**Kick-off: weed-picking field rover**

Our field crews look after vegetable trials on client farms, and hand weeding takes up most of their season. We need a self-driving rover that straddles one crop bed, finds weeds by camera, pulls them out by the root and can dose single plants with liquid. We build it for ourselves, three a year.

**In the field**
- Beds are up to 1.2 m wide, with plants up to 250 mm tall. Wheels stay in the paths.
- From one standing position it must reach any weed on 500 x 500 mm of soil, grip stems up to 40 mm thick, pull with 30 N, carry 3 kg and lift its tool 250 mm clear of the soil.
- Dosing is at 2 bar, with 5 litres on board.
- It drives at 0.5 m/s on soft soil and 5 degree slopes, parks on 12 degrees and turns round on a 3 m headland.
- It runs for 4 hours at an average of 600 W, from our standard 25.6 V supply.
- We work on dry days, but in dust, dew and mud.

**Transport**
- At most 300 kg. The trailer has room for 2.4 m length, 2.2 m width and 2.2 m height.

**Kit it must carry**
- Two survey antennas, 165 mm across, with 5/8-11 threads.
- Our vision computer, 180 x 360 x 252 mm.

**Safety**
- One press of a stop button must cut drive power and hold wheels and tool where they are. Nothing may restart without a deliberate reset.

**Who makes it**
- Our own workshop does machining and sheet metal. It has no room for large welding fixtures, and we won't make moulds for three machines a year. The tumbler takes pieces up to 300 mm long; longer edges are dressed by hand.
- Crews will move lamps, sensors and brackets as trials change, with hand tools, in the field.

The designer's answer:

**What the bed and the headland ask**

At the 300 kg limit, shared evenly, each wheel carries 75 kg, or 736 N. Sideways, with a grip of 0.7, the soil can push on a tyre with 515 N. Driving takes 294 N for rolling on soft soil (a tenth of the weight, my assumption) and 256 N for the 5 degree slope. That is 550 N, or 138 N a wheel.

Skid steering is the simplest way to turn on a headland, so I size it first. Dragging each tyre sideways needs 515 x 0.81 / 0.77 = 542 N of drive at each wheel, nearly twice what my wheel drive gives at its peak, and it ploughs up the path. So all four wheels steer. With the axles pointing at the machine's centre it spins inside a 2.68 m circle.

The wheels stand 1540 mm apart. With 110 mm tyres that leaves 1430 mm between them, 115 mm to spare on each side of a 1.2 m bed.

**A steered wheel at the end of a tall leg**

The steering axis should pass through the middle of the tyre's footprint. Then turning on the spot only twists the tyre: about 736 x 0.7 x 0.055 = 28 N m, against a drive rated at 40. With the wheel 120 mm to one side, the peak driving force of 278 N would add 33 N m, and 61 is well past the rated 40 and close to the peak of 70. So a cranked pipe goes round the tyre: a 35 x 4 mm S355 column, two bought elbows and a drop pipe 120 mm out.

The side force bends the column most at the lower bearing, 742 mm up: 515 x 742 / 2719 mm³ = 141 MPa, well inside S355. Two UCP207 pillow blocks 183 mm apart hold it. They sit on one 12 mm S355 plate, whose 40 mm waist sees 398 N m. Even without help from the post behind it, that is 124 MPa. With the wheel steered across, the force bends the plate the thin way, and there it does need the post. The plate's tongue runs up over the end rail and shares its corner screws. At its foot, also 40 mm wide, 515 x 1.08 = 556 N m would give 174 MPa without the post, still inside S355.

The steering gearmotor hangs shaft down above the column, in a clamp that is pinched on the bench and bolted on last, over shims, where the shaft has put it. A turned C45 stub joins shaft and column, and its shoulder puts the machine's weight into the upper bearing, not into the gearbox.

A wheel gearmotor in line with the axle would stand about 400 mm out, down in the mud. I lay it above the tyre instead and drive the axle by an 08B chain on two 13-tooth sprockets. The slope needs 138 x 0.162 = 22 N m a wheel; the drive gives 25 at 225 deg/s, which is 0.64 m/s, and 45 to start. The chain then pulls with 942 N, or 1.7 kN at peak, so this gearbox has taper roller bearings for 2.5 kN at the shaft's end. A straight strut props the bracket's corner beside the chain. Slots give 28 mm of take-up, more than the chain needs before it is worn out.

Cables reach each steered part in a slack loop. A slip ring would allow endless turning, but 165 degrees each way covers every manoeuvre. A half-round flag tells each steering joint which way is home, so homing never winds up a loop.

**Reaching weeds without carrying motors**

A jointed arm would carry its elbow drive: 5.3 kg at 0.63 m adds 33 N m to the shoulder before any weed. A gantry puts long slides over dusty soil. A delta arm keeps its three drives on the frame, so I take that, with 630 mm upper arms and 1010 mm rods.

The worst corner of the 500 mm square lies 354 mm from the centre. From the soil to a lift of 330 mm, the arms there stay between about 51 degrees below level and 16 above; the tightest stop is at 77. The rod ends tilt 20 degrees, of 35. The arm's centre sits 135 mm behind the frame's, because an arm and its elbow reach 770 mm and would otherwise strike the front rail.

Payload, claw and rods come to about 5.5 kg. If one arm carried it all, that is 5.5 x 9.81 x 0.63 = 34 N m, plus about 3 for the arm itself, against 40 rated and 70 peak. At peak, the 30 x 2 mm arm tube sees at most 84 MPa through its bolt hole.

The claw has two geared stainless tongs. A waterproof servo drives them 12:1 with 11.5 N m, half for each tong. While a root pulls with 30 N, each pad presses with (5.75 - 15 x 0.022) / 0.132 = 41 N. At a friction of 0.4 the pair holds 33 N. The teeth that join the tongs run in grease in a nylon case; the servo's pinion above it runs open.

**Building three a year, and changing them in the field**

A welded frame needs a fixture we have no room for, and every moved lamp means drilling. Sawn 6063 slot profile needs neither: 40 x 80 for rails and crossbar, 40 x 40 elsewhere. Its weakness is slip along the slots, so each leg brace has a 10 mm spring pin beside its screw at both ends.

Flat plates and small brackets are laser-cut, and bent where needed: aluminium for light work, steel for the legs, mast feet, tank cradle and stop buttons' brackets. Clamps, saddles, hubs and the arm's platform are milled from 6061. Stubs, axles and flanges are turned. The cranked pipes are small enough to weld on the bench. The claw's case and the board trays are printed in PA12 powder, which needs no mould. Decks are routed plywood, so electrical units screw down anywhere. Gearmotors, bearings, wheels, chains, battery and most electrics are bought; the control board and seven servo boards are our own.

The column and its stub are drilled and reamed together for two fit bolts. That removes play from this joint, but the two stay a pair, also as spares.

Assembly starts with slot nuts in the profiles, then rails, leg plates, posts and braces. Wheel units are built on the bench and bolted on whole, followed by the steering drives. Then come the arm, tank, decks, masts and camera rack, and the wiring. The tank fills in place through a hole in the computer's deck.

**Stopping, and staying stopped**

Two stop buttons and a self-holding relay sit in the live lead of the contactor, the pump and the brakes' safety relay. A press or a broken wire drops the drives and sets eleven spring brakes. Each shoulder's and each steering drive's holds 2 x 47 = 94 N m. The wheels' hold 2 x 16 = 32 N m each, together 790 N at the ground; 12 degrees needs 612 N.

**Against the brief**

- Bed: met, 1430 mm between tyres. Outside, the chain stands 213 mm from the tyre's middle, about 130 mm above the soil, so where paths are narrow it may brush tall plants at the edge of the next bed. The crews must tell us their paths' width before the guards are drawn.
- Driving itself: to be tested. Nothing in the model senses people in its way yet, so it needs a scanner or bumper that trips the stop circuit.
- Finding weeds: to be tested. The camera looks at soil about 1.27 m ahead of the arm's centre, so each weed's place must be carried over as the rover drives on.
- Reach and lift: met by geometry, over the whole square and 330 mm up, which clears the plants in travel. While it picks, though, the platform stands only about 110 mm above the soil, so taller plants within 100 mm of a weed will be pushed aside, and the slanting rods can brush the tallest up to about 250 mm away. Clearing them takes tongs about 140 mm longer and, as these halve the grip, a servo twice as strong, so the crews must first say whether this harms their trials.
- Stems: met, about 46 mm at the pads' narrowest.
- 30 N pull and 3 kg: met by the arm, at 37 of 40 N m. The grip isn't shown: it has under a tenth in hand at rated torque, on a guessed friction. That has to be measured on wet stems before release; below 0.37 the claw needs a stronger servo.
- Dosing: 6 litres, met; 2 bar at the nozzle is open, as the pump is listed without a pressure. It must be chosen by its pressure curve, then tested.
- Speed and slope: met, 0.64 m/s at rated torque; the soil's drag is to be tested.
- Parking: met, about 15 degrees at 300 kg.
- Headland: met, 2.68 m.
- Running time: met. A new 100 Ah pack would give 2560 Wh / 600 W = 4.3 h, but an aged one would fall short. So the pack holds 150 Ah and is about 11 kg heavier: with a fifth of that lost and the steering brakes' 68 W on top, 0.8 x 3840 / 668 = 4.6 h.
- Mass: estimated at 251 kg. A count of every last piece may come nearer 283, still under 300, so it has to be weighed. That count leaves out the cables and the 6 kg of liquid in a full tank, so all the additions named in this list must fit into less than 11 kg. Until these and the cables are counted, the limit isn't shown to be met.
- Trailer: met with wheels straight, about 2.12 x 1.97 m and 1.94 m high.
- Antennas and computer: met. Both 165 mm antennas sit on 5/8-11 bolts, and the deck takes the computer's 180 x 360 x 252 mm.
- Stop and reset: met for wheels and arm, open for the claw. Its servo has no brake and loses its supply, so it may drop a weed; it needs a spring or lock that keeps it shut. A welded contactor would leave the drives live, so a second one must go in series, with both monitored. Without brakes on the steering, only its gearboxes and the tyres' grip would keep the wheels from turning aside. So it has the shoulders' braked gearmotors, which hold 94 N m against a tyre's 28 and take 4 x 15 x (25.6 / 24)² = 68 W more. All eleven brakes draw 11 x 15 / 24 x 25.6 / 24 = 7.3 A, too near the 10 A of the stop buttons' contacts and the control board's fuse once the other loads are added, so they have a fuse of their own and a safety relay that each stop drops. With one button, someone on the other side would have to walk round, so each mast carries one, and the two are in series.
- Dust, dew and mud: missed. The wheel and steering bearings are sealed and the tongs' gears are cased, but the chains, the arm's rod ends and the claw's pinion run open, and the boards and the open-sided computer have no cover. This is the first thing I would improve. The open chains can also catch a hand or a trouser leg, so each needs a closed guard, which adds a little width. Its back wall has to be worked out: there are only 8 mm between the drive bracket and the chain, both sprockets' hubs must pass through it, and it has to stay closed over the whole take-up. The boards and computer need dust-tight housings, with their cooling worked out and the reset button moved to the outside, and the rod ends and pinion need covers that leave them free to move.
- Workshop limits: met. Long plates and open profile ends are brushed by hand.
- Moving equipment in the field: met; it takes hex keys and a spanner.

Two deflections need measuring. I estimate that peak drive sways a tyre by about 2 mm through the leg's twist, and sinks the upper sprocket by about 1 mm. The axles' small zinc bearing blocks need a load test too: weight and side force together press the inner one with (736 x 164 + 515 x 162) / 86 = 2.4 kN. Their maker's load limit has to be had first, or cast-iron blocks fitted.

The model that follows doesn't have the chain guards, the scanner or bumper, the second contactor, the claw's spring or lock, the housings and the covers yet. Please don't release it for building before the first four are in. The housings and covers must follow before it works in the field.

design.py (build123d, millimetres) builds the pieces and their assembly, and ends with product, the parts list, where each made piece names the folder of its shop programs. Part 1 of 5:

FILE: design.py
"""Weeding rover: a T-slot frame on four steered and driven legs, with a delta arm and a claw."""

import math
from collections import defaultdict

from build123d import *


# ---- T-slot profile, 40 series, slot 8
PROFILE = 40
HALF = PROFILE / 2
PROFILE_R = 3
SLOT, LIP, SLOT_DEEP, SLOT_WIDE, SLOT_FLOOR = 8.1, 4.5, 12.2, 20, 12
CORE = 6.8  # tapping size for M8
VOID, PROFILE_WALL = 5.5, 2
END_TAP = 24
SINK_D, SINK_DEEP = 18.5, 10  # a countersunk head passes the lips and bears on the profile's core
COUNTERSUNK = (17.9, 5, 3.5)  # ISO 10642 M8: head, key and the socket's depth
HEAD_UNDER = (SINK_D - COUNTERSUNK[0]) / 2
HEAD_SUNK = SINK_DEEP + HEAD_UNDER
CLEAR = {3: 3.4, 4: 4.5, 5: 5.5, 6: 6.6, 8: 9, 10: 11, 14: 15.5}  # clearance holes
PITCH = {3: 0.5, 4: 0.7, 5: 0.8, 6: 1, 8: 1.25, 10: 1.5, 12: 1.75}
LEAD_IN = 0.5
EDGE_BREAK = 0.3  # on the open edges of pieces that are too long for the tumbler

# ---- Frame
TRACK = 1540
FRAME_Y = 750  # outer faces of the end rails
RAIL_TOP = 1220
RAIL_LOW = RAIL_TOP - 2 * PROFILE
RAIL_X, RAIL_Y = TRACK / 2, FRAME_Y - HALF  # centre lines of the side and end rails
INNER_X, INNER_Y = RAIL_X - HALF, RAIL_Y - HALF
END_RAIL, SIDE_RAIL = TRACK + PROFILE, 2 * INNER_Y
POST = 450
END_BRACE_LEG, SIDE_BRACE_LEG = 215, 200  # under the end rails and under the side rails
END_BRACE, SIDE_BRACE = (leg - HALF * math.sqrt(2) for leg in (END_BRACE_LEG, SIDE_BRACE_LEG))  # from the corner to the middle of each mitre
BRACE_GRIP, BRACE_BORE, BRACE_MOUTH = 14, 14, 50  # the screw's seat and the counterbore's mouth count from the mitre
PIN_DEEP, PIN_HOLE = 27, 29  # a spring pin through each mitre, from core to core, takes the force along the slot
BRACKET, BRACKET_W, BRACKET_T, BRACKET_RIB = 40, 36, 5, 3.5
GUSSET, GUSSET_X, GUSSET_SLOT = 80, 700, 12
PLATE_T, STRIP_W = 5, 38  # flat joining plates
SHEET_T, SHEET_R = 3, 4  # small bent brackets
WASHERS = {8: (16, 8.4, 1.6), 14: (28, 15, 2.5)}  # ISO 7089: outside, bore, thickness
LARGE_WASHER, SHIM = (24, 8.4, 2), (14, 8.1, 0.5)  # ISO 7093 M8 and DIN 988
WASHER_T = WASHERS[8][2]
TIE_W, TIE_T, TIE_BULGE = 4.8, 1.3, 30
TIES = {"front": (-620, -465, -215, -50, 160, 490), "right": (-190, 440, 645), "rear": (-450, 430), "left": (645,)}
WHITE_TIES, MAST_TIE, STOP_LEAD_D = {"right": (-90,)}, 186, 3  # the mast's tie counts from its leg's foot
HOSE_D, CLAW_LEAD_D, ARM_TIES, ROD_TIES = 10, 4, (170, 520), (190, 700)

# ---- Masts, crossbar and camera rack
MAST_LEAN, MAST_RISE, MAST = 15, 300, 360
KINK_Z = RAIL_TOP + MAST_RISE
MAST_X = RAIL_X - MAST_RISE * math.tan(math.radians(MAST_LEAN))
MAST_LEG = MAST_RISE / math.cos(math.radians(MAST_LEAN))
CROSSBAR = 2 * (MAST_X - HALF)
MAST_PLATE_UP, MAST_PLATE_DOWN = (20, 60, 100, 140), (20, 60)  # holes above and below the kink
FOOT_HOLES, FOOT_BASE, FOOT_H = (25, 63, 101), 45, 118
ANTENNA_OUT, ANTENNA_D, ANTENNA_H, ANTENNA_STUD = 40, 165, 55, 15.875  # 5/8-11 survey stud
STOP_Z, STOP_REACH, STOP_UP, STOP_HOLE = 1702, 90, 30, 22.3  # 22 mm panel hole
RACK_X, RACK_SPAN, RACK_POST, RACK_BAR, BOOM = -15, 510, 273, 580, 350
RACK_Z = RAIL_TOP + RACK_POST + HALF
CAMERA_DROP, CAMERA_PLATE_UP = 42, 72
CAMERA = (44, 38, 96)
RECEIVER_X, RECEIVER_PLATE, RECEIVER = -510, (180, 60), (110, 50, 26)
AERIAL_D, WHIP, ROUTER_AERIAL = 10, 170, 130
LAMP_X, LAMP_OUT, LAMP_D, LAMP_DEEP, LAMP_BALL = 530, 66, 125, 72, 18
LAMP_AIMS = {-1: (0.4, -0.25, -0.9), 1: (-0.4, -0.65, -0.6)}

# ---- Geared stepper, NEMA 34: the nose's face is z = 0
MOTOR, MOTOR_L, MOTOR_CORNER, MOTOR_BOLTS = 86, 96, 6, 69.6
ADAPTER_L, RING_D, RING_L, NOSE_D, NOSE_L = 33, 75, 72, 76, 18
ADAPTER_Z = -NOSE_L - RING_L
MOTOR_Z = ADAPTER_Z - ADAPTER_L
MOTOR_END = MOTOR_Z - MOTOR_L
PILOT_D, PILOT_H, NOSE_PCD, NOSE_TAP = 50, 3, 62, 12
SHAFT_D, SHAFT_L, JOURNAL_D = 16, 40, 25
ROTOR_D, ROTOR_SHAFT, BELL, CARRIER_D, CARRIER_L = 55, 14, 14, 56, 40
KEY, KEY_L, KEY_DEEP, KEY_Z = 5, 25, 3, 25.5  # DIN 6885
KEYWAY_TOP = SHAFT_D / 2 + 2.3
DRIVE_SHAFT_D, DRIVE_SHAFT_L = 20, 42  # a wheel gearbox's, which carries the chain's pull
DRIVE_KEY, DRIVE_KEY_L, DRIVE_KEY_DEEP, DRIVE_KEY_Z = 6, 22, 3.5, 28  # DIN 6885
DRIVE_KEYWAY_TOP = DRIVE_SHAFT_D / 2 + 2.8
JOINT_SHAFT = (SHAFT_D, SHAFT_L, KEY, KEY_L, KEY_DEEP, KEY_Z)
DRIVE_SHAFT = (DRIVE_SHAFT_D, DRIVE_SHAFT_L, DRIVE_KEY, DRIVE_KEY_L, DRIVE_KEY_DEEP, DRIVE_KEY_Z)
ADAPTER_BLEND = 12  # a wheel gearbox's square adapter runs into the round stage in a cone
JOINT_RATIO, WHEEL_RATIO = 47, 16
BRAKE_L = 30  # the back of each motor is its brake
SEAM = 0.6
ENCODER_D, ENCODER_L = 50, 12
MAGNET_D, MAGNET_H, ROTOR_STUB = 6, 2.5, 3
HOLDER_D, HOLDER_SOCKET, HOLDER_FLOOR, HOLDER_POCKET, HOLDER_PLAY, HOLDER_EDGE = 18, 2.5, 1.5, 2, 0.1, 0.3
BOARD_T, SERVO_TRAY_H, CONTROL_TRAY_H, TRAY_FLOOR, TRAY_BOSS = 1.6, 10, 7, 1.5, 8
SERVO_BOARD, SERVO_HOLES = (76, 76), (54, 54)
CONTROL_BOARD, CONTROL_HOLES = (110, 80), (100, 70)
BOARD_HOLE, BOARD_R = 3.2, 4
PORT_DEEP, PORT_UP = 4.5, 4  # screw terminals: from the pins to the mouths, and the mouths' height
SERVO_PORTS = {"feed": (-32, 0, 180), "coils": (0, 32, 90), "brake": (-16, 32, 90), "home": (32, 0, 0)}  # x, y and the way the wires leave
CONTROL_PORTS = {"supply": (-36, -34, 270), "bus": (-22, -34, 270), "brakes": (-8, -34, 270), "coil": (6, -34, 270), "pump": (20, -34, 270), "lamps": (34, -34, 270),
                 "stop": (49, 0, 0), "servo": (6, 34, 90), "claw": (20, 34, 90), "usb": (-49, 14, 180)}
MOTOR_PLATE_T, MOTOR_PLATE_W, MOTOR_PLATE_R, MOTOR_PLATE_SCREWS, MOTOR_PLATE_TAP = 12, 110, 42, 80, 16
MOTOR_HEEL = 10
MOTOR_FOOT, MOTOR_FOOT_H, MOTOR_FOOT_ROWS, MOTOR_FOOT_BOLTS, MOTOR_CRADLE = 42, 20, (7, 33), 66, NOSE_D + 2  # the rows count back from the nose's face
DOWEL_D, DOWEL_L, DOWELS, DOWEL_HOLE = 5, 20, 50, 10
DOWEL_SLIP, DOWEL_SLOT = 5.03, 6.5  # in a motor plate a hole sets the place and a slot the direction

# ---- Pillow block UCP207, on the columns
PILLOW_BLOCK_H = 47.6  # shaft height
PILLOW_BLOCK_L = 167  # length of the foot
PILLOW_BLOCK_A = 48  # width of the foot
PILLOW_BLOCK_E = 127  # bolt spacing
PILLOW_BLOCK_HOLE = 17  # bolt slot width
PILLOW_BLOCK_SLOT = 21  # bolt slot length
PILLOW_BLOCK_G = 18  # foot thickness at the bolts
PILLOW_BLOCK_TOP = 93  # height in all
PILLOW_BLOCK_BODY = 33  # width of the housing round the bearing
PILLOW_BLOCK_BORE = 35  # shaft diameter
PILLOW_BLOCK_SEAT = 72  # ball seat of the insert
PILLOW_BLOCK_B = 42.9  # inner ring's length
PILLOW_BLOCK_SHORT = 17.5  # inner ring from the middle to its short end
PILLOW_BLOCK_BO = 20  # insert's outer ring width
PILLOW_BLOCK_RIM = 46.1  # inner ring's outside
PILLOW_BLOCK_GRUB = 8  # two grub screws, 120 degrees apart
PILLOW_BLOCK_GRUB_L = 6  # their length
PILLOW_BLOCK_END = 7  # grub screws from the long end
BEARING_BOLTS = PILLOW_BLOCK_E + 3  # outward in their slots, to give the socket room
NIPPLE_LEAN, NIPPLE_CAP_D, NIPPLE_CAP_H = 40, 11, 9

# ---- Pillow block KP004, on the axles: shaft height, foot (length, width, thickness), bolt spacing, bolt slot, housing (radius, width),
# bore, seat, outer ring's width, inner ring (diameter, short end, long end)
KP004 = dict(height=28, foot=(100, 20, 8), bolts=80, slot=(11, 9), body=(25, 16), bore=20, seat=42, outer=12, inner=(28, 6, 16))
GRUB_END = 5  # from the inner ring's long end

# ---- Standard servo
HOBBY_SERVO_CL = 40.4  # case length
HOBBY_SERVO_W = 20  # case width
HOBBY_SERVO_EARS = 54.5  # length over the ears
HOBBY_SERVO_ET = 2.5  # ear thickness
HOBBY_SERVO_HX = 49.5  # pitch of the ear holes along the case
HOBBY_SERVO_HY = 10  # pitch of the ear holes across the case
HOBBY_SERVO_HOLE = 4.4  # ear hole
HOBBY_SERVO_UP = 10  # case top above the ears' underside
HOBBY_SERVO_DOWN = 26.7  # case bottom below the ears' underside
HOBBY_SERVO_AX = 10.1  # output's axis from the nearer end of the case
HOBBY_SERVO_BOSS = 13  # collar round the output, diameter
HOBBY_SERVO_BH = 1.6  # collar's height
HOBBY_SERVO_GEAR = 10  # second round cover beside the collar, diameter
HOBBY_SERVO_SPLINE = 5.9  # output spline's outer diameter
HOBBY_SERVO_TEETH = 25  # spline teeth
HOBBY_SERVO_SH = 3.8  # spline's height above the collar
HOBBY_SERVO_SCREW = 3  # horn screw's thread
HOBBY_SERVO_WIRE = 1.3  # width of one wire in the flat lead

# ---- Shoulder screw, ISO 7379
SHOULDER_SCREW_D = 6  # shoulder diameter, h8
SHOULDER_SCREW_L = 25  # shoulder length, +0.25 / 0
SHOULDER_SCREW_M = 5  # thread, major diameter
SHOULDER_SCREW_PITCH = 0.8  # thread pitch
SHOULDER_SCREW_B = 9.5  # thread length below the shoulder, neck included
SHOULDER_SCREW_NECK = 3.86  # neck diameter between thread and shoulder
SHOULDER_SCREW_NECKW = 2.4  # neck length, without thread
SHOULDER_SCREW_RELIEF = 2  # grinding relief under the head, where the shoulder doesn't guide
SHOULDER_SCREW_HEAD = 10  # head diameter
SHOULDER_SCREW_K = 4.5  # head height
SHOULDER_SCREW_HEX = 3  # hexagon socket, across flats
SHOULDER_SCREW_SOCKET = 2.4  # socket depth

# ---- Slotted spring pin, ISO 8752
SPRING_PIN_D = 10  # nominal diameter: that of the drilled hole
SPRING_PIN_L = 40  # length
SPRING_PIN_WALL = 2  # wall thickness
SPRING_PIN_CHAMFER = 2.2  # length of the tapered ends
SPRING_PIN_SLOT = 1.2  # slot width, fitted

# ---- Stop button for a 22 mm panel hole
EMERGENCY_STOP_D = 22  # threaded body in the hole
EMERGENCY_STOP_COLLAR = 29.5  # collar diameter
EMERGENCY_STOP_COLLAR_H = 11  # collar height
EMERGENCY_STOP_HEAD = 40  # mushroom head diameter
EMERGENCY_STOP_HEAD_H = 19  # head height
EMERGENCY_STOP_RISE = 39  # head's top above the panel
EMERGENCY_STOP_TRAVEL = 5  # travel to the latch
EMERGENCY_STOP_PANEL = 2  # panel thickness that it is drawn for
EMERGENCY_STOP_MAX_PANEL = 5  # thickest panel
EMERGENCY_STOP_NUT = 29  # fixing ring diameter
EMERGENCY_STOP_NUT_H = 6  # fixing ring height
EMERGENCY_STOP_DEEP = 47  # depth behind the panel's front
EMERGENCY_STOP_BLOCK_W = 10  # width of one contact block
EMERGENCY_STOP_BLOCK_L = 38  # length of the contact blocks
EMERGENCY_STOP_BLOCKS = 2  # contact blocks side by side
EMERGENCY_STOP_SCREW = 5.5  # head of a terminal screw, turned from behind

# ---- Leg, fixed part: the column is the z axis and y points at the post
# One plate carries both bearings and runs up over the end rail. Its waist and its tongue lie on the post, behind the stub and the motor
LEG_T, LEG_W, LEG_R, WAIST_R = 12, 200, 3, 10
PLATE_Y = PILLOW_BLOCK_H  # front of the leg plate
POST_Y = PLATE_Y + LEG_T
COLUMN_Y = FRAME_Y + POST_Y
UPPER_PANEL, LOWER_PANEL = (895, 1080), (690, 793)
UPPER_BEARING, LOWER_BEARING = 925, 742
LEG_SCREWS, TONGUE_SCREW, CORNER_SCREWS = (707, 780, 975, 1025), RAIL_LOW - HALF, (RAIL_LOW + HALF, RAIL_TOP - HALF)
LEG_TIES = (1000, 780)  # corner brackets behind the plate
NOSE_Z = 962
CLAMP_Z, CLAMP_T, CLAMP_W, CLAMP_PLAY, CLAMP_BORE, CLAMP_R = 1044, 25, 108, 0.1, 78, 6.5
CLAMP_FLOOR = NOSE_Z - ADAPTER_Z - CLAMP_Z
# The clamp is pinched on the gearbox first and bolted to the leg plate last, over shims, where the shaft has put it
CLAMP_BACK, CLAMP_TAB, CLAMP_TAB_T, CLAMP_SCREWS = PLATE_Y - SHIM[2], 156, 14, 136
CLAMP_EAR, CLAMP_EAR_L, CLAMP_SLIT, CLAMP_CORNER = 30, 22, 6, 12
CLAMP_PINCH = -CLAMP_W / 2 - 14
DRIVER, DRIVER_Z, DRIVER_TAB, DRIVER_SCREWS = (60, 48, 140), 632, 3, (72, 150)
SENSOR_D, SENSOR_L, SENSOR_OUT, SENSOR_UP, SENSOR_W, SENSOR_NUT = 12, 70, 58, PLATE_Y, 30, 6  # M12 x 1
HOME_GAP, FLAG_GAP = 2, 4  # a quarter of the sensors' range at the elbows' small targets, half of it at the flags; set by their nuts

# ---- Leg, steered part: x runs out along the axle, y toward the drive motor
TUBE_D, TUBE_WALL, SOCKET = 35, 4, 35.4
GROUND_D, GROUND_FROM, STUB_SOCKET = 34.96, 700, 35.02  # the column is ground where the lower bearing slides over it
STUB_GAP = 2  # under the gearbox's pilot and seal
STUB_LOW, STUB_STEP, STUB_TOP, STUB_D, STUB_SLIM = 795, 825, NOSE_Z - PILOT_H - STUB_GAP, 46, 41
STUB_BORE, STUB_MOUTH, STUB_MOUTH_L = 16.03, 16.5, 15  # the shaft bears only next to the upper bearing, where the leg's bending hardly moves it
FLAG_Z, FLAG_T, FLAG_R, FLAG_RING, FLAG_BORE = 810, 12, 35, 26, 41.4
STUB_SHOULDER = UPPER_BEARING - (PILLOW_BLOCK_B - PILLOW_BLOCK_SHORT)
JOURNAL_FIT = 0.02
COLUMN_TOP = 890
CROSS_BOLTS = ((842, 0), (874, 90))  # height and bearing
FIT_SHANK, FIT_BOLT_L, FIT_THREAD, CROSS_HOLE = 9, 60, 16.5, 9.02  # DIN 609 M8 fit bolts, in holes reamed through stub and column together
ELBOW_D, ELBOW_BEND, ELBOW_SOCKET = 46, 24, 13  # centre to the socket's floor, and the socket's depth
FLOOR_Z, FLOOR_T, FLOOR_R = 335, 6, 7.5
FLOOR_TOP = FLOOR_Z + FLOOR_T
CRANK_Z, CRANK = FLOOR_TOP + ELBOW_D / 2, 120
COLUMN_LOW = CRANK_Z + ELBOW_BEND
UPRIGHT_X, UPRIGHT_H, FLOOR_BACK, FLOOR_FRONT, FLOOR_END, FLOOR_NOTCH = -75, 137, -52, 182, 188, (84, 36)
FLOOR_EAR, FLOOR_EAR_FROM = 197, 146  # carries the strut's screw, past the chain at the end of its take-up
GROMMET_HOLE, GROMMET_UP = 18, 109
SPARE_HOLES, SPARE_UP = (-20, 80), 32  # two open holes low in the upright
FITTING_Z, FITTING_L, FITTING_D, FITTING_BOLTS, FITTING_T, FITTING_GRUBS = 407, 101, 49, 76, 8, (16, 85)  # clear of the elbow's weld
FITTING_BOLT_Z, FITTING_WEB, FITTING_RIB = 36, (12, 50), 5
SADDLE_X, SADDLE_W, SADDLE_R, SADDLE_L, SADDLE_EAR, SADDLE_SCREWS = 60, 30, 26, 92, 12, 74
SADDLE_GAP = 0.8  # under its feet, so that the screws pull it onto the pipe
TYRE_D, TYRE_W, TYRE_CAMBER, LUG_H, LUGS, SIPE = 324, 110, 8, 10, 20, 3  # 4.10-6
AXLE_Z = TYRE_D / 2
RIM_D, RIM_SEAT, RIM_W, RIM_T, RIM_BOLTS, HUB_D, HUB = 182, 152, 84, 3, 100, 34, (-44, 52)
WHEEL_BOLT_X = -28
AXLE_D, AXLE_BEARINGS = DRIVE_SHAFT_D, (78, 164)
AXLE_PLATE_Z, AXLE_PLATE_T, AXLE_PLATE_X, AXLE_PLATE_W = AXLE_Z + KP004["height"], 8, (66, 184), 140
FLANGE_Z = AXLE_PLATE_Z + AXLE_PLATE_T
FLANGE_D, FLANGE_T, FLANGE_HUB, FLANGE_H, FLANGE_BOLTS, FLANGE_BORE = 90, 8, 48, 28, 48, 29
DROP_LOW = FLANGE_Z + FLANGE_T
STRUT_W, STRUT_TOP, STRUT_LOW = 12, (186, 164), (145, 58)  # a straight prop under the floor's outer corner
STRUT_FOOT, STRUT_FOOT_H, STRUT_TAP = 16, 28, 18
CHAIN_PITCH, CHAIN_LINKS, ROLLER_D, CHAIN_INNER, CHAIN_PLATE_H, CHAIN_PLATE_T = 12.7, 52, 8.51, 7.75, 11.8, 1.7  # 08B-1
CHAIN_PIN_D, CHAIN_PIN_L = 4.45, 17
TEETH, TOOTH_W, SPROCKET_OD, SPROCKET_HUB, SPROCKET_L = 13, 7.2, 58.1, 37, 28
SPROCKET_PCD = CHAIN_PITCH / math.sin(math.pi / TEETH)
CHAIN_CENTRES = (CHAIN_LINKS - TEETH) / 2 * CHAIN_PITCH
DRIVE_X, DRIVE_Z = 166, FLOOR_TOP + MOTOR / 2
DRIVE_Y = math.sqrt(CHAIN_CENTRES ** 2 - (DRIVE_Z - AXLE_Z) ** 2)
CHAIN_X = DRIVE_X + DRIVE_SHAFT_L - TOOTH_W / 2
SLACKEN, TAKE_UP = 4, 28  # the motor's travel in the floor's slots; the take-up adds more than a pitch to the centres
AXLE_X = (HUB[0], DRIVE_X + DRIVE_SHAFT_L)
STEER_POSE, STEER_RANGE, SIDESTEP = 47, 165, 520

# ---- Delta arm: in each arm's frame x runs outward and y along the shoulder's shaft
DELTA_Y, ARM_BEARINGS = 135, (270, 30, 150)
BASE_Z, BASE_T = RAIL_LOW + PROFILE, 12
BASE_TOP = BASE_Z + BASE_T
SHOULDER_R, SHOULDER_Z, SHOULDER_RANGE = 110, BASE_TOP + MOTOR / 2, 80
SHOULDER_NOSE, UNDER_CROSSBAR = 37, 77  # the front arm rises no higher
BASE_NOTCH, BASE_REACH, BASE_R, BASE_HOLE = (80, 22), 195, 8, 30
SPOKE_START, SPOKE_SCREWS, SPOKE_MITRE = 40, (60, 125), 30
SIDE_SPOKE = INNER_X / math.cos(math.radians(SPOKE_MITRE)) - SPOKE_START
REAR_SPOKE = INNER_Y - DELTA_Y - SPOKE_START
CENTRE_POST_X, HANGER_X, HANGER_W, HANGER_FOOT = -85, 58, 24, 25
ARM, ARM_D, ARM_WALL, ARM_SOCKET = 630, 30, 2, 30.3
ARM_HUB, ARM_HUB_BACK, ARM_HUB_FRONT, ARM_START, ARM_BOLT = 40, 24, 70, 28, 50
HUB_SLIT, HUB_PINCH = 3, [(14, -15), (3, -15)]  # y and z of the clamp's screws, over the length that the shaft fills
ELBOW_BLOCK_D, ELBOW_BLOCK_BACK, ELBOW_BLOCK_FRONT, ARM_PAST, ELBOW_EDGE = 50, 40, 30, 16, 3
BAR_D, BAR_SEAT, BAR_TIP, BAR_TAPER, BAR_TAP = 12, 12.03, 10, 8, 16
ROD, ROD_D, ROD_WALL, ROD_PAIR = 1010, 16, 1, 100
BALL_D, BALL_L, BALL_NECK, BALL_BORE, EYE_D, EYE_W, EYE_STUD, EYE_THREAD = 18, 22, 9, 6, 26, 7, 46, 18
BAR, ROD_END_TILT = ROD_PAIR - BALL_L, 35
JAM_NUT, INSERT_AT, INSERT_COLLAR, INSERT_PLUG, GLUE_GAP = 4, 28, 14, 28, 0.3
PLATFORM_R, PLATFORM_T, PLATFORM_EDGE, PLATFORM_FILLET = 60, 12, 9, 6.5
PLATFORM_AT = (-330, 130, 290)
WINDOW, WINDOW_Y = (92, 13), 2.5
NOZZLE_Y = -42

# ---- Claw: all
JAW_MODULE, JAW_TEETH, JAW_BACKLASH = 2, 22, 0.4
PINION_TEETH, SECTOR_TEETH, PINION_SHIFT = 12, 144, 0.3  # the sector has the opposite shift
SECTOR_CUT, DRIVEN_CUT, FOLLOWER_CUT = range(-1, 7), range(-1, 3), [k + 0.5 for k in range(-3, 2)]  # the teeth that each gear has, in pitches from the mesh
SECTOR_RIM = 6
JAW_CENTRES = JAW_MODULE * JAW_TEETH
JAW_T, JAW_Z, JAW_L, JAW_NECK, JAW_INSET = 6, 22, 142, 14, 1
JAW_HUB, JAW_KNEE, JAW_TIP = 20, 34, 11  # the arm runs straight down to its knee, under the platform, and then leans in
JAW_OPEN = 11  # the pads meet at 0
PAD, PAD_SCREWS, PAD_TAP = (10, 20, 22), 10, 10  # thickness, height and length
BITE_PITCH, BITE_DEEP = 4, 1.6  # V grooves across the stem; one pad's ribs enter the other's grooves
BITE_PAST = BITE_DEEP - BITE_PITCH / 4  # how far the ribs stand past the middle when the claw is shut
PAD_Z, PAD_SCREW_X = JAW_Z - JAW_L + PAD[1] / 2, (PAD[0] + BITE_DEEP) / 2
SERVO_TIP = HOBBY_SERVO_UP + HOBBY_SERVO_BH + HOBBY_SERVO_SH
HORN_D, HORN_TOP, HORN_T, HORN_SCREWS = 20, 16.5, 4, 14
PIVOT_HOLE, PIVOT_PLAY = SHOULDER_SCREW_D + 0.1, 0.3
PIVOT_BORE, PIVOT_SLOT = SHOULDER_SCREW_D + 0.2, SHOULDER_SCREW_D + 0.8  # in the prints; the cover's slot lies across the teeth's push
HEAT_SET_D, HEAT_SET_L = 6, 8  # M5
SERVO_Y, SERVO_Z = JAW_T / 2 + HORN_TOP, JAW_Z + JAW_MODULE * (PINION_TEETH + SECTOR_TEETH) / 2
CLAW_WALL_Y = SERVO_Y - HOBBY_SERVO_ET  # the back of the wall, where the ears lie
CLAW_WALL, CLAW_FOOT, CLAW_FOOT_T, CLAW_SCREWS, CLAW_BOSS, CLAW_BOSS_L = 9, (92, 24), 5, 78, 16, 22
CLAW_SCREW_Y = 27
CASE_W, CASE_TOP, CASE_WALL, CASE_R, CASE_PILOT, COVER_T = 96, 48, 10, 4, 3.2, 4  # the tongs' teeth run in grease in a case that keeps the weeds out
CASE_ROOM, CASE_SILL, TAIL_SLOT = 36, 24, 30  # the room's height, the sill between the arms, and the opening for the sector

# ---- Decks and what rides on them
DECK_T, DECK_R = 12, 10
DECK_TOP = BASE_Z + DECK_T
PANEL = [(265, -707), (747, -707), (747, 230), (600, 230), (420, 0), (420, -520), (265, -610)]
PC_DECK = [(-747, -707), (-300, -707), (-300, -90), (-747, -90)]
DECK_SPOKE_SCREWS, CABLE_HOLE, CABLE_HOLE_AT, FILLER_HOLE = (640, 820), 24, (500, -628), 80
DECK_BRACKETS = {"Panel": [(-1, 450), (-1, 700), (0, 160)], "Computer deck": [(-1, -680), (-1, -360)]}  # front rail at x, side rail at y
SHELF, SHELF_AT, SHELF_T, SHELF_SCREWS, SHELF_POST_Y, SPACER_D = (600, 310), (10, 635), 18, (-270, 300), 498, 25
BATTERY, BATTERY_AT, STRAP_X, STRAP_W, STRAP_T = (522, 240, 219), (11, 645), (-100, 160), 30, 1.5
POLE_AT, POLE_D, POLE_H, POLE_TAP = (231, 70), 18, 9, 16
LUG_T, LUG_L, POLE_FUSE, POLE_FUSE_AT = 3, 34, (24, 24, 22), 32
PC, PC_AT, PC_WALL, PC_SCREWS = (180, 360, 252), (-480, -290), 3, ((40, 120), (-40, -120))
HUB_BOX, HUB_AT = (50, 260, 30), (-420, -305)
HUB_JACK_D, HUB_JACK_DEEP = 6, 9  # takes a 5.5 x 2.1 DC plug
UNIT_TAB, UNIT_TAB_T, PILOT_HOLE = 14, 3, 2.8
# Distribution: rows side by side, their ways in line; the minus bar and the link blocks lie half a pitch further on
WAY_FIRST, WAY_PITCH, WAY_H, STUD_ROOM, STUD_H = -644, 16, 26, 28, 16
DRIVE_WAYS, LOGIC_WAYS, MINUS_WAYS = range(8), range(12, 16), range(16)
FUSE_X, MINUS_X, BUS_X, BRAKE_X = 684, 640, 606, 572
FUSE_BLOCK, MINUS_BAR, LINK_BLOCK = (40, 32), (22, 14), (26, 14)  # width and height
BREAKER, BREAKER_AT = (54, 90, 90), (655, -270)
CONTACTOR, CONTACTOR_AT = (56, 64, 58), (540, -80)
DIODE, DIODE_AT = (26, 38, 12), (485, -80)
SAFETY_RELAY, SAFETY_RELAY_AT, RELAY_SCREWS = (28, 50, 40), (579, -255), 30
SUPPLY, CONVERTER_AT, SERVO_SUPPLY_AT = (46, 60, 20), (505, -330), (505, -450)
ROUTER, ROUTER_AT = (56, 140, 46), (358, -645)
CONTROL_AT = (640, 70)
TANK, TANK_R, TANK_AT, TANK_TOP = (105, 225, 280), 14, 790, 1066
TANK_WALL, TANK_SADDLE, TANK_SADDLE_W, TANK_SLOPE = 2, 26, 84, 34  # the neck stands in a saddle, and one shoulder slopes
TANK_OUT = SHEET_T + TANK[0] / 2  # from the spoke's face
CRADLE_W, CRADLE_REACH, OUTLET_AT, OUTLET_H, OUTLET_L = 100, 96, 80, 12, 22
NECK_D, NECK_H, CAP_D, CAP_H, CAP_DEEP, TANK_HANGER_W = 40, 23, 52, 21, 17, 80
BARB_D = 7  # stretches the hose's 6 mm bore
PUMP_AT, PUMP_D, PUMP_L, PUMP_DROP, PUMP_SCREWS = 560, 46, 110, 60, 150
PLUG, PLUG_AT = (30, 26, 34), ((-820, -580, 590), (835, -580, 590), (740, 585, 590), (-840, 580, 585))
LOOP_VIA = (((-950, -510, 500), (-830, -490, 390)), ((790, -450, 450), (760, -480, 360)), ((680, 390, 470), (730, 520, 380)), ((-870, 520, 440), (-720, 450, 360)))

UP = (Align.CENTER, Align.CENTER, Align.MIN)
DOWN = (Align.CENTER, Align.CENTER, Align.MAX)
SUB = Mode.SUBTRACT


def sin(angle):
    return math.sin(math.radians(angle))


def cos(angle):
    return math.cos(math.radians(angle))


def polar(radius, angle):
    return radius * cos(angle), radius * sin(angle)


def at(origin, z=(0, 0, 1), x=None):
    """A place, from its origin and the ways its z and x point."""
    return Plane(origin, x_dir=x, z_dir=z).location if x is not None else Plane(origin, z_dir=z).location


def half_section(*points):
    """Half of a round piece, in (radius, z), to be revolved about z."""
    with BuildSketch(Plane.XZ) as section:
        Polygon(*points, align=None)
    return section.sketch


# ======== Profiles


def t_slot_section(cells=1):
    floor, under = HALF - SLOT_DEEP, HALF - LIP
    side = [(SLOT / 2, HALF + 1), (SLOT / 2, under), (SLOT_WIDE / 2, under), (SLOT_WIDE / 2, floor + (SLOT_WIDE - SLOT_FLOOR) / 2), (SLOT_FLOOR / 2, floor)]
    with BuildSketch() as slot:
        Polygon(*side, *[(-x, y) for x, y in side[::-1]], align=None)
    reach = HALF * (cells - 1)
    with BuildSketch() as section:
        RectangleRounded(PROFILE, cells * PROFILE, PROFILE_R)
        with GridLocations(0, PROFILE, 1, cells):
            Circle(CORE / 2, mode=SUB)
            add(slot.sketch, rotation=90, mode=SUB)
            add(slot.sketch, rotation=-90, mode=SUB)
        with Locations(Pos(0, reach), Pos(0, -reach) * Rot(0, 0, 180)):
            add(slot.sketch, mode=SUB)
        corners = PROFILE - 2 * PROFILE_WALL - VOID
        with GridLocations(corners, corners + 2 * reach, 2, 2):
            Rectangle(VOID, VOID, mode=SUB)
        if cells == 2:
            waist = HALF - SLOT_WIDE / 2 - 2.5
            quarter = [(SLOT_FLOOR / 2, SLOT_DEEP), (SLOT_FLOOR / 2 + SLOT_DEEP - waist, waist), (HALF - 2.5, waist)]
            right = quarter + [(x, -y) for x, y in quarter[::-1]]
            Polygon(*right, *[(-x, y) for x, y in right[::-1]], align=None, mode=SUB)
    return section.sketch


def profile(length, cells=1, tapped=(), cross_holes=(), mitres=(0, 0), bolt_holes=(), pins=()):
    """A sawn length along z. tapped: the ends whose cores take M8; cross_holes: (y, z), countersunk from +x; mitres: about y, at each end;
    bolt_holes: (y, z), plain; pins: where a brace's pin enters."""
    with BuildPart() as bar:
        extrude(t_slot_section(cells).moved(Pos(0, 0, -PROFILE)), length + 2 * PROFILE, dir=(0, 0, 1))
        split(bisect_by=Plane((0, 0, 0), z_dir=(-sin(mitres[0]), 0, cos(mitres[0]))))
        split(bisect_by=Plane((0, 0, length), z_dir=(sin(mitres[1]), 0, -cos(mitres[1]))))
        for end in tapped:
            with Locations(at((0, 0, end), (0, 0, 1 if end else -1), (1, 0, 0))), GridLocations(0, PROFILE, 1, cells):
                Hole(4, END_TAP)
        for y, z in cross_holes:
            with Locations(at((HALF, y, z), (1, 0, 0))):
                Hole(SINK_D / 2, SINK_DEEP)
            with Locations(at((HALF - SINK_DEEP, y, z), (1, 0, 0))):
                CounterSinkHole(CLEAR[8] / 2, SINK_D / 2, PROFILE, counter_sink_angle=90)
        for y, z in bolt_holes:
            with Locations(at((HALF, y, z), (1, 0, 0))):
                Hole(CLEAR[8] / 2, PROFILE)
        for seat in pins:
            with Locations(seat):
                Hole(SPRING_PIN_D / 2, PIN_HOLE)
    return bar.part


END_RAIL_HOLES = [(y, z) for y in (-HALF, HALF) for z in (HALF, END_RAIL - HALF)]
MAST_HOLES = [(0, HALF), (0, HALF + PROFILE)]
END_RAIL_PINS = [at((0, -PROFILE, z), (0, -1, 0)) for z in (PROFILE + END_BRACE, END_RAIL - PROFILE - END_BRACE)]
SIDE_RAIL_PINS = [at((0, -PROFILE, z), (0, -1, 0)) for z in (SIDE_BRACE, SIDE_RAIL - SIDE_BRACE)]
POST_PINS = [at((side * HALF, 0, END_BRACE), (side, 0, 0)) for side in (-1, 1)] + [at((0, HALF, SIDE_BRACE), (0, 1, 0))]  # one post serves every corner


def brace_seats(reach, inward=0):
    """Places on both mitres, pointing into the brace, so far toward its short side."""
    shift = inward * sin(45)
    return [at((shift, 0, shift), (-1, 0, 1)), at((shift, 0, reach / sin(45) - shift), (-1, 0, -1))]


def open_ended(sawn):
    """A profile whose sawn ends lie open to the hand."""
    with BuildPart() as bar:
        add(sawn)
        ends = bar.faces().filter_by(Axis.Z).sort_by(Axis.Z)
        chamfer(ends[0].edges() + ends[-1].edges(), EDGE_BREAK)
    return bar.part


def make_end_rail():
    return open_ended(profile(END_RAIL, 2, bolt_holes=END_RAIL_HOLES, pins=END_RAIL_PINS))


def make_side_rail():
    return profile(SIDE_RAIL, 2, tapped=(0, SIDE_RAIL), pins=SIDE_RAIL_PINS)


def make_crossbar():
    return profile(CROSSBAR, 2, tapped=(0, CROSSBAR))


def make_leg_post():
    return open_ended(profile(POST, pins=POST_PINS))


def knee_brace(reach):
    with BuildPart() as brace:
        add(profile(reach / sin(45), mitres=(45, -45)))
        with Locations(*[seat * Pos(0, 0, BRACE_MOUTH) for seat in brace_seats(reach, BRACE_GRIP)]):  # each screw's head bears on the core
            CounterBoreHole(CLEAR[8] / 2, BRACE_BORE / 2, BRACE_MOUTH - BRACE_GRIP, BRACE_MOUTH + 1)
        with Locations(*brace_seats(reach)):
            Hole(SPRING_PIN_D / 2, BRACE_MOUTH)
    return brace.part


def make_knee_brace():
    return knee_brace(END_BRACE)


def make_side_brace():
    return knee_brace(SIDE_BRACE)


def make_side_spoke():
    return profile(SIDE_SPOKE, mitres=(0, SPOKE_MITRE))


def make_rear_spoke():
    return open_ended(profile(REAR_SPOKE))


def make_mast_leg():
    return profile(MAST_LEG, mitres=(-MAST_LEAN, -MAST_LEAN))


def make_mast():
    return profile(MAST, tapped=(MAST,), cross_holes=MAST_HOLES)


def make_centre_post():
    return profile(KINK_Z - BASE_TOP, tapped=(0,))


def make_rack_post():
    return profile(RACK_POST)


def make_rack_bar():
    return open_ended(profile(RACK_BAR))


def make_camera_boom():
    return profile(BOOM, tapped=(BOOM,))


# ======== Flat plates: they lie on z = 0


def make_joining_strip():
    with BuildPart() as strip:
        with BuildSketch():
            SlotCenterToCenter(2 * PROFILE, STRIP_W)
            with GridLocations(PROFILE, 0, 3, 1):
                Circle(CLEAR[8] / 2, mode=SUB)
        extrude(amount=PLATE_T)
    return strip.part


MAST_PLATE_HOLES = [(0, up) for up in MAST_PLATE_UP] + [polar(down, MAST_LEAN - 90) for down in MAST_PLATE_DOWN]


def make_mast_plate():
    with BuildPart() as plate:
        with BuildSketch():
            for end in (MAST_PLATE_HOLES[len(MAST_PLATE_UP) - 1], MAST_PLATE_HOLES[-1]):
                SlotCenterPoint((end[0] / 2, end[1] / 2), end, STRIP_W)
            with Locations(*MAST_PLATE_HOLES):
                Circle(CLEAR[8] / 2, mode=SUB)
        extrude(amount=PLATE_T)
    return plate.part


def make_antenna_plate():
    with BuildPart() as plate:
        with BuildSketch():
            with Locations((ANTENNA_OUT / 2, 0)):
                RectangleRounded(ANTENNA_OUT + PROFILE, PROFILE, PROFILE_R)
            Circle(CLEAR[8] / 2, mode=SUB)
            with Locations((ANTENNA_OUT, 0)):
                Circle(8.5, mode=SUB)
        extrude(amount=PLATE_T)
    return plate.part


def make_camera_plate():
    with BuildPart() as plate:
        with BuildSketch():
            with Locations(((CAMERA_PLATE_UP - CAMERA_DROP) / 2, 0)):
                SlotCenterToCenter(CAMERA_PLATE_UP + CAMERA_DROP, PROFILE)
            with Locations((0, 0), (PROFILE, 0)):
                Circle(CLEAR[8] / 2, mode=SUB)
            with Locations((-CAMERA_DROP, 0)):
                Circle(CLEAR[6] / 2, mode=SUB)
        extrude(amount=PLATE_T)
    return plate.part


RECEIVER_SCREWS = RECEIVER_PLATE[0] - 24
RECEIVER_TAPS = [(side * (RECEIVER[0] + UNIT_TAB) / 2, 0) for side in (-1, 1)]


def make_receiver_plate():
    with BuildPart() as plate:
        with BuildSketch():
            RectangleRounded(*RECEIVER_PLATE, PROFILE_R)
            with GridLocations(RECEIVER_SCREWS, 0, 2, 1):
                Circle(CLEAR[8] / 2, mode=SUB)
            with Locations(*RECEIVER_TAPS):
                Circle(2, mode=SUB)  # M4
        extrude(amount=PLATE_T)
    return plate.part


CLAMP_TAPS = [(side * CLAMP_SCREWS / 2, CLAMP_Z + CLAMP_T / 2) for side in (-1, 1)]
TONGUE_HOLES = [(0, z) for z in (TONGUE_SCREW, *CORNER_SCREWS)]
SENSOR_Z = FLAG_Z + FLAG_T / 2


def leg_plate_blank():
    """x is across the leg and y its height; the brackets' holes are cut on both sides, so that one plate serves every corner."""
    with BuildPart() as plate:
        with BuildSketch() as outline:
            for width, (low, high) in ((LEG_W, LOWER_PANEL), (LEG_W, UPPER_PANEL), (PROFILE, (LOWER_BEARING, RAIL_TOP))):
                with Locations((0, low)):
                    Rectangle(width, high - low, align=(Align.CENTER, Align.MIN))
            fillet([v for v in outline.vertices() if abs(v.X) > PROFILE or v.Y > RAIL_LOW], LEG_R)
            fillet([v for v in outline.vertices() if abs(v.X) < PROFILE and v.Y < RAIL_LOW], WAIST_R)
            with Locations((0, LOWER_BEARING), (0, UPPER_BEARING)), GridLocations(BEARING_BOLTS, 0, 2, 1):
                Circle(CLEAR[14] / 2, mode=SUB)
            with Locations(*[(0, z) for z in (*LEG_SCREWS, SENSOR_Z)], *[(x, z) for x in (-PROFILE, PROFILE) for z in LEG_TIES]):
                Circle(CLEAR[8] / 2, mode=SUB)
        extrude(amount=LEG_T)
        with Locations(*[(x, y, LEG_T) for x, y in CLAMP_TAPS]):
            Hole(4, LEG_T)  # M8
        with Locations(*[(x, y, LEG_T) for x, y in TONGUE_HOLES]):
            CounterSinkHole(CLEAR[8] / 2, SINK_D / 2, LEG_T, counter_sink_angle=90)
    return plate.part


def make_leg_plate():
    with BuildPart() as plate:
        add(leg_plate_blank())
        chamfer([edge for face in plate.faces().filter_by(Axis.Z) for edge in face.outer_wire().edges()], EDGE_BREAK)
    return plate.part


def make_home_flag():
    """The sensor sees it through one half of the turn, so it tells the side that the wheel is steered to; its edge is straight ahead."""
    with BuildPart() as flag:
        with BuildSketch():
            Circle(FLAG_R)
            Rectangle(3 * FLAG_R, 2 * FLAG_R, align=(Align.CENTER, Align.MAX), mode=SUB)
            Circle(FLAG_RING)
            Circle(FLAG_BORE / 2, mode=SUB)
        extrude(amount=FLAG_T)
        with Locations(at((0, FLAG_R, FLAG_T / 2), (0, 1, 0))):
            Hole(3, FLAG_R)  # M6
    return flag.part


STRUT_OFFSET, STRUT_H = math.dist(STRUT_TOP, STRUT_LOW), FLOOR_Z - FLANGE_Z
STRUT_SEATS = [at((0, 0, STRUT_W / 2), (0, -1, 0)), at((STRUT_OFFSET, STRUT_H, STRUT_W / 2), (0, 1, 0))]


def make_strut():
    """It stands along y, between the axle plate and the drive bracket."""
    half = STRUT_W / 2 * math.hypot(STRUT_OFFSET, STRUT_H) / STRUT_H
    with BuildPart() as strut:
        with BuildSketch():
            Polygon((-half, 0), (half, 0), (STRUT_OFFSET + half, STRUT_H), (STRUT_OFFSET - half, STRUT_H), align=None)
            with Locations((0, STRUT_FOOT_H / 2), (STRUT_OFFSET, STRUT_H - STRUT_FOOT_H / 2)):
                Rectangle(STRUT_FOOT, STRUT_FOOT_H)
        extrude(amount=STRUT_W)
        with Locations(*STRUT_SEATS):
            Hole(4, STRUT_TAP)  # M8
    return strut.part


PILOT_BORE = PILOT_D + 0.3


def motor_plate_outline():
    with BuildSketch() as outline:
        Circle(MOTOR_PLATE_R)
        heel = Vector(MOTOR_PLATE_W / 2, MOTOR_HEEL - MOTOR / 2)
        touch = polar(MOTOR_PLATE_R, math.degrees(math.atan2(heel.Y, heel.X) + math.acos(MOTOR_PLATE_R / heel.length)))
        side = [(heel.X, -MOTOR / 2), (heel.X, heel.Y), touch]
        Polygon(*side, *[(-x, y) for x, y in side[::-1]], align=None)
    return outline.sketch


def make_motor_plate():
    """Holds a shoulder's gearmotor by its nose, whose axis is z; it stands on its edge at -y."""
    with BuildPart() as plate:
        extrude(motor_plate_outline(), MOTOR_PLATE_T, dir=(0, 0, 1))
        Hole(PILOT_BORE / 2)
        with Locations((0, 0, MOTOR_PLATE_T)), PolarLocations(NOSE_PCD / 2, 4, 45):
            Hole(CLEAR[6] / 2)
        with Locations(at((0, -MOTOR / 2, MOTOR_PLATE_T / 2), (0, -1, 0), (1, 0, 0))):
            with GridLocations(MOTOR_PLATE_SCREWS, 0, 2, 1):
                Hole(3, MOTOR_PLATE_TAP)  # M6
            with Locations((-DOWELS / 2, 0)):
                Hole(DOWEL_SLIP / 2, DOWEL_HOLE)
        with BuildSketch(Plane.XZ.offset(MOTOR / 2)):
            with Locations((DOWELS / 2, MOTOR_PLATE_T / 2)):
                SlotOverall(DOWEL_SLOT, DOWEL_SLIP)
        extrude(amount=-DOWEL_HOLE, mode=SUB)
    return plate.part


FLANGE_SCREWS = [(CRANK + a * FLANGE_BOLTS / 2, b * FLANGE_BOLTS / 2) for a in (-1, 1) for b in (-1, 1)]
AXLE_SCREWS = [(x, b * KP004["bolts"] / 2) for x in AXLE_BEARINGS for b in (-1, 1)]


def make_axle_plate():
    with BuildPart() as plate:
        with BuildSketch():
            with Locations((sum(AXLE_PLATE_X) / 2, 0)):
                RectangleRounded(AXLE_PLATE_X[1] - AXLE_PLATE_X[0], AXLE_PLATE_W, 8)
            with Locations(*FLANGE_SCREWS):
                Circle(CLEAR[8] / 2, mode=SUB)
            with Locations(STRUT_LOW, (STRUT_LOW[0], -STRUT_LOW[1])):
                Circle(CLEAR[8] / 2, mode=SUB)
        extrude(amount=AXLE_PLATE_T)
        with Locations(*AXLE_SCREWS):
            Hole(4)  # M8
    return plate.part

def round_centre(points):
    """The points of one arm's frame, repeated for all three arms."""
    return [(x * cos(a) - y * sin(a), x * sin(a) + y * cos(a)) for a in ARM_BEARINGS for x, y in points]


MOTOR_FEET, MOTOR_DOWELS = ([(SHOULDER_R + side * apart / 2, SHOULDER_NOSE - MOTOR_PLATE_T / 2) for side in (-1, 1)] for apart in (MOTOR_PLATE_SCREWS, DOWELS))
BASE_SCREWS = round_centre([polar(s, 60) for s in SPOKE_SCREWS]) + [(CENTRE_POST_X, -DELTA_Y)]
HANGER_TAP = (HANGER_X, -DELTA_Y - HALF - HANGER_FOOT)


def make_delta_base():
    depth, side = BASE_NOTCH
    with BuildPart() as base:
        with BuildSketch() as outline:
            Polygon(*round_centre([(depth, -side - 10), (depth, side), (BASE_REACH, side), (BASE_REACH, BASE_REACH), (-side, BASE_REACH)]), align=None)
            fillet(outline.vertices(), BASE_R)
            Circle(BASE_HOLE / 2, mode=SUB)  # for the hose
        extrude(amount=BASE_T)
        with Locations(*BASE_SCREWS):
            Hole(CLEAR[8] / 2)
        with Locations(*round_centre(MOTOR_FEET)):
            Hole(CLEAR[6] / 2)
        with Locations(*round_centre(MOTOR_DOWELS)):
            Hole(DOWEL_D / 2)
        with Locations(HANGER_TAP):
            Hole(4)  # M8
    return base.part


# ======== Bent brackets: the base lies on z = 0 toward +x, the upright stands on x = 0


def angle_bracket(base, upright, span, thick=SHEET_T, radius=SHEET_R):
    """base is sketched in x, y and upright in y, z, each up to the corner; the bend runs over span along y."""
    outer = thick + radius
    with BuildPart() as bracket:
        extrude(base, thick, dir=(0, 0, 1))
        extrude(Plane.YZ * upright, thick, dir=(1, 0, 0))
        with Locations((0, sum(span) / 2, 0)):
            Box(2 * outer, span[1] - span[0] + 2, 2 * outer, mode=SUB)
        with BuildSketch(Plane.XZ.offset(-span[1])):
            with Locations((outer, outer)):
                Circle(outer)
                Circle(radius, mode=SUB)
            Rectangle(2 * outer, 2 * outer, mode=Mode.INTERSECT)
        extrude(amount=span[1] - span[0])
    return bracket.part


def dressed(blank):
    """A bent strip of one width, with its outline broken on both faces."""
    with BuildPart() as bracket:
        add(blank)
        rim = [edge for side in bracket.faces().filter_by(Axis.Y) for edge in side.edges()]
        chamfer([edge for edge in rim if abs(edge.length - SHEET_T) > 0.01], EDGE_BREAK)
    return bracket.part


def tab(length, width, holes, upright=False):
    """One leg of a bracket, with two round corners; holes: (along, across, diameter)."""
    with BuildSketch() as leg:
        Rectangle(length, width, align=(Align.MIN, Align.CENTER))
        fillet(leg.vertices().group_by(Axis.X)[-1], SHEET_R)
        for along, across, d in holes:
            with Locations((along, across)):
                Circle(d / 2, mode=SUB)
    return leg.sketch.rotate(Axis.Z, 90) if upright else leg.sketch


def mast_foot(hand):
    lean, start = hand * math.tan(math.radians(MAST_LEAN)), SHEET_T + SHEET_R + 3
    with BuildSketch() as upright:
        top = lean * FOOT_H
        Polygon((-STRIP_W / 2, 0), (STRIP_W / 2, 0), (STRIP_W / 2, start), (top + STRIP_W / 2, FOOT_H), (top - STRIP_W / 2, FOOT_H), (-STRIP_W / 2, start), align=None)
        fillet(upright.vertices().group_by(Axis.Y)[-1], 12)
        with Locations(*[(lean * z, z) for z in FOOT_HOLES]):
            Circle(CLEAR[8] / 2, mode=SUB)
    return angle_bracket(tab(FOOT_BASE, STRIP_W, [(FOOT_HOLES[0], 0, CLEAR[8])]), upright.sketch, (-STRIP_W / 2, STRIP_W / 2))


def make_left_mast_foot():
    return mast_foot(1)


def make_right_mast_foot():
    return mast_foot(-1)


def make_stop_bracket():
    base = tab(STOP_REACH + HALF, PROFILE, [(STOP_REACH, 0, CLEAR[8])])
    return angle_bracket(base, tab(STOP_UP + HALF, PROFILE, [(STOP_UP, 0, STOP_HOLE)], True), (-HALF, HALF))


def make_sensor_bracket():
    base = tab(SENSOR_OUT + 15, SENSOR_W, [(SENSOR_OUT, 0, CLEAR[8])])
    return angle_bracket(base, tab(SENSOR_UP + 15, SENSOR_W, [(SENSOR_UP, 0, SENSOR_D + 0.5)], True), (-SENSOR_W / 2, SENSOR_W / 2))


HANGER_HOLES = (KINK_Z + HALF - BASE_TOP, KINK_Z + HALF + PROFILE - BASE_TOP)


def base_hanger_blank():
    upright = tab(HANGER_HOLES[1] + 14, HANGER_W, [(z, 0, CLEAR[8]) for z in HANGER_HOLES], True)
    return angle_bracket(tab(HANGER_FOOT + 13, HANGER_W, [(HANGER_FOOT, 0, CLEAR[8])]), upright, (-HANGER_W / 2, HANGER_W / 2))


def make_base_hanger():
    return dressed(base_hanger_blank())


TANK_SCREW_Z, CRADLE_Z = RAIL_LOW + HALF, TANK_TOP - TANK[2] - SHEET_T


def tank_bracket(base, width, low):
    up = TANK_SCREW_Z - low
    return angle_bracket(base, tab(up + 16, width, [(up, side * HALF, CLEAR[8]) for side in (-1, 1)], True), (-width / 2, width / 2))


def tank_cradle_blank():
    return tank_bracket(tab(CRADLE_REACH, CRADLE_W, []), CRADLE_W, CRADLE_Z)


def make_tank_cradle():
    """Runs down behind the tank and carries it."""
    return dressed(tank_cradle_blank())


def make_tank_hanger():
    """Lies on the tank, round its neck, and keeps it in the cradle."""
    return tank_bracket(tab(TANK_OUT + 30, TANK_HANGER_W, [(TANK_OUT - SHEET_T, 0, NECK_D + 1)]), TANK_HANGER_W, TANK_TOP - TANK_SADDLE)


def drive_bracket(hand):
    notch_x, notch_y = FLOOR_NOTCH
    with BuildSketch() as floor:
        with Locations((-UPRIGHT_X, 0)):  # sizes count from the column
            corners = [(UPRIGHT_X, FLOOR_BACK), (notch_x, FLOOR_BACK), (notch_x, notch_y), (FLOOR_END, notch_y), (FLOOR_END, FLOOR_EAR_FROM),
                       (FLOOR_EAR, FLOOR_EAR_FROM + FLOOR_EAR - FLOOR_END), (FLOOR_EAR, FLOOR_FRONT), (UPRIGHT_X, FLOOR_FRONT)]
            Polygon(*[(x, hand * y) for x, y in corners], align=None)
        fillet(floor.vertices().filter_by_position(Axis.X, 1, 1000), 6)
        with Locations((SADDLE_X - UPRIGHT_X, 0)), GridLocations(0, SADDLE_SCREWS, 1, 2):
            Circle(CLEAR[6] / 2, mode=SUB)
        with Locations(*[(DRIVE_X - back - UPRIGHT_X, hand * (DRIVE_Y + (TAKE_UP - SLACKEN) / 2)) for back in MOTOR_FOOT_ROWS]), GridLocations(0, MOTOR_FOOT_BOLTS, 1, 2):
            SlotCenterToCenter(SLACKEN + TAKE_UP, CLEAR[8], 90, mode=SUB)  # chain tension
        with Locations((STRUT_TOP[0] - UPRIGHT_X, hand * STRUT_TOP[1])):
            Circle(CLEAR[8] / 2, mode=SUB)
    with BuildSketch() as upright:
        with Locations((hand * (FLOOR_BACK + FLOOR_FRONT) / 2, 0)):
            Rectangle(FLOOR_FRONT - FLOOR_BACK, UPRIGHT_H, align=(Align.CENTER, Align.MIN))
        fillet(upright.vertices().group_by(Axis.Y)[-1], LEG_R)
        with Locations((0, FITTING_Z + FITTING_BOLT_Z - FLOOR_Z)), GridLocations(FITTING_BOLTS, 0, 2, 1):
            Circle(CLEAR[8] / 2, mode=SUB)
        with Locations(*[(hand * y, SPARE_UP) for y in SPARE_HOLES]):
            Circle(CLEAR[8] / 2, mode=SUB)
        with Locations((hand * DRIVE_Y, GROMMET_UP)):
            Circle(GROMMET_HOLE / 2, mode=SUB)
    return angle_bracket(floor.sketch, upright.sketch, sorted((hand * FLOOR_BACK, hand * FLOOR_FRONT)), FLOOR_T, FLOOR_R)


def make_right_drive_bracket():
    return drive_bracket(1)


def make_left_drive_bracket():
    return drive_bracket(-1)


# ======== The claw's geared plates: each lies on z = 0 with its pivot at the origin, and y is up


def root_radius(teeth, shift=0):
    return JAW_MODULE * (teeth / 2 + shift - 1.25)


def gear_tooth(teeth, shift=0):
    """One involute tooth along +x; each flank is an arc through three points of the involute."""
    pitch, root = JAW_MODULE * teeth / 2, root_radius(teeth, shift)
    base, tip = pitch * cos(20), pitch + JAW_MODULE * (1 + shift)
    low, thick = max(base, root - 0.3), JAW_MODULE * (math.pi / 2 + 2 * shift * sin(20) / cos(20)) - JAW_BACKLASH / 2

    def flank(radius, side):
        involute = lambda r: math.sqrt((r / base) ** 2 - 1) - math.acos(base / r)
        return polar(radius, side * math.degrees(thick / 2 / pitch + involute(pitch) - involute(max(radius, low))))

    with BuildSketch() as tooth:
        with BuildLine():
            for side in (-1, 1):
                Line(flank(root - 1, side), flank(low, side))
                ThreePointArc(flank(low, side), flank((low + tip) / 2, side), flank(tip, side))
            Line(flank(tip, -1), flank(tip, 1))
            Line(flank(root - 1, -1), flank(root - 1, 1))
        make_face()
    return tooth.sketch


def pad_holes(hand):
    return [(hand * (JAW_CENTRES / 2 + BITE_PAST - PAD_SCREW_X), PAD_Z - JAW_Z + side * PAD_SCREWS / 2) for side in (-1, 1)]


def gear_sector(teeth, cut, shift=0, rim=0):
    """An arm along +x that carries some teeth of a gear; with a rim it is an open frame."""
    tooth, root, step = gear_tooth(teeth, shift), root_radius(teeth, shift), 360 / teeth
    first, last = (cut[0] - 0.5) * step, (cut[-1] + 0.5) * step
    with BuildSketch() as sector:
        with BuildLine():
            Polyline(polar(root, last), (0, JAW_NECK / 2), (0, -JAW_NECK / 2), polar(root, first))
            CenterArc((0, 0), root, first, last - first)
        make_face()
        for k in cut:
            add(tooth, rotation=k * step)
        if rim:
            with BuildSketch(mode=SUB) as opening:
                inset = math.degrees(rim / root)
                Polygon(polar(JAW_HUB, (first + last) / 2), polar(root - rim, first + inset), polar(root - rim, last - inset), align=None)
                fillet(opening.vertices(), rim / 2)
    return sector.sketch


def tong(hand, cut, tail=None):
    """hand: the way along x that it shuts; cut: the places of its teeth, in pitches from the line of centres."""
    gear, neck, inner = gear_sector(JAW_TEETH, cut), JAW_NECK / 2, JAW_CENTRES / 2 - JAW_INSET
    outline = [(-neck, 0), (-neck, -JAW_KNEE), (inner - JAW_TIP, -JAW_L), (inner, -JAW_L), (inner, PAD[1] - JAW_L), (neck, -JAW_KNEE), (neck, 0)]
    with BuildPart() as plate:
        with BuildSketch():
            Polygon(*[(hand * x, y) for x, y in outline[::hand]], align=None)
            Circle(JAW_HUB / 2)
            add(gear, rotation=90 - hand * 90)
            if tail:
                add(tail, rotation=90)
            Circle(PIVOT_HOLE / 2, mode=SUB)
            with Locations(*pad_holes(hand)):
                Circle(CLEAR[4] / 2, mode=SUB)
        extrude(amount=JAW_T)
    return plate.part


def make_driven_tong():
    """Its tail is a sector of the gear that the servo's pinion drives."""
    return tong(1, DRIVEN_CUT, gear_sector(SECTOR_TEETH, SECTOR_CUT, -PINION_SHIFT, SECTOR_RIM))


def make_follower_tong():
    return tong(-1, FOLLOWER_CUT)


def make_claw_pinion():
    tooth = gear_tooth(PINION_TEETH, PINION_SHIFT)
    with BuildPart() as pinion:
        with BuildSketch():
            Circle(root_radius(PINION_TEETH, PINION_SHIFT))
            for k in range(PINION_TEETH):
                add(tooth, rotation=(k + 0.5) * 360 / PINION_TEETH)
            Circle(BUTTON[3][0] / 2 + 0.25, mode=SUB)  # clears the horn's screw
            with GridLocations(HORN_SCREWS, 0, 2, 1):
                Circle(CLEAR[3] / 2, mode=SUB)
        extrude(amount=JAW_T)
    return pinion.part


# ======== Tubes and rod


def tube(d, wall, length, cross_holes=()):
    """cross_holes: (z, bearing, diameter), through both walls."""
    with BuildPart() as pipe:
        with BuildSketch():
            Circle(d / 2)
            Circle(d / 2 - wall, mode=SUB)
        extrude(amount=length)
        for z, bearing, size in cross_holes:
            with Locations(at((0, 0, z), (*polar(1, bearing), 0))):
                Hole(size / 2, d)
                Cylinder(size / 2, d, align=UP, mode=SUB)
    return pipe.part


COLUMN, NIPPLE, DROP_PIPE = COLUMN_TOP - COLUMN_LOW, CRANK - 2 * ELBOW_BEND, CRANK_Z - ELBOW_BEND - DROP_LOW
COLUMN_HOLES = [(z - COLUMN_LOW, bearing, CROSS_HOLE) for z, bearing in CROSS_BOLTS]
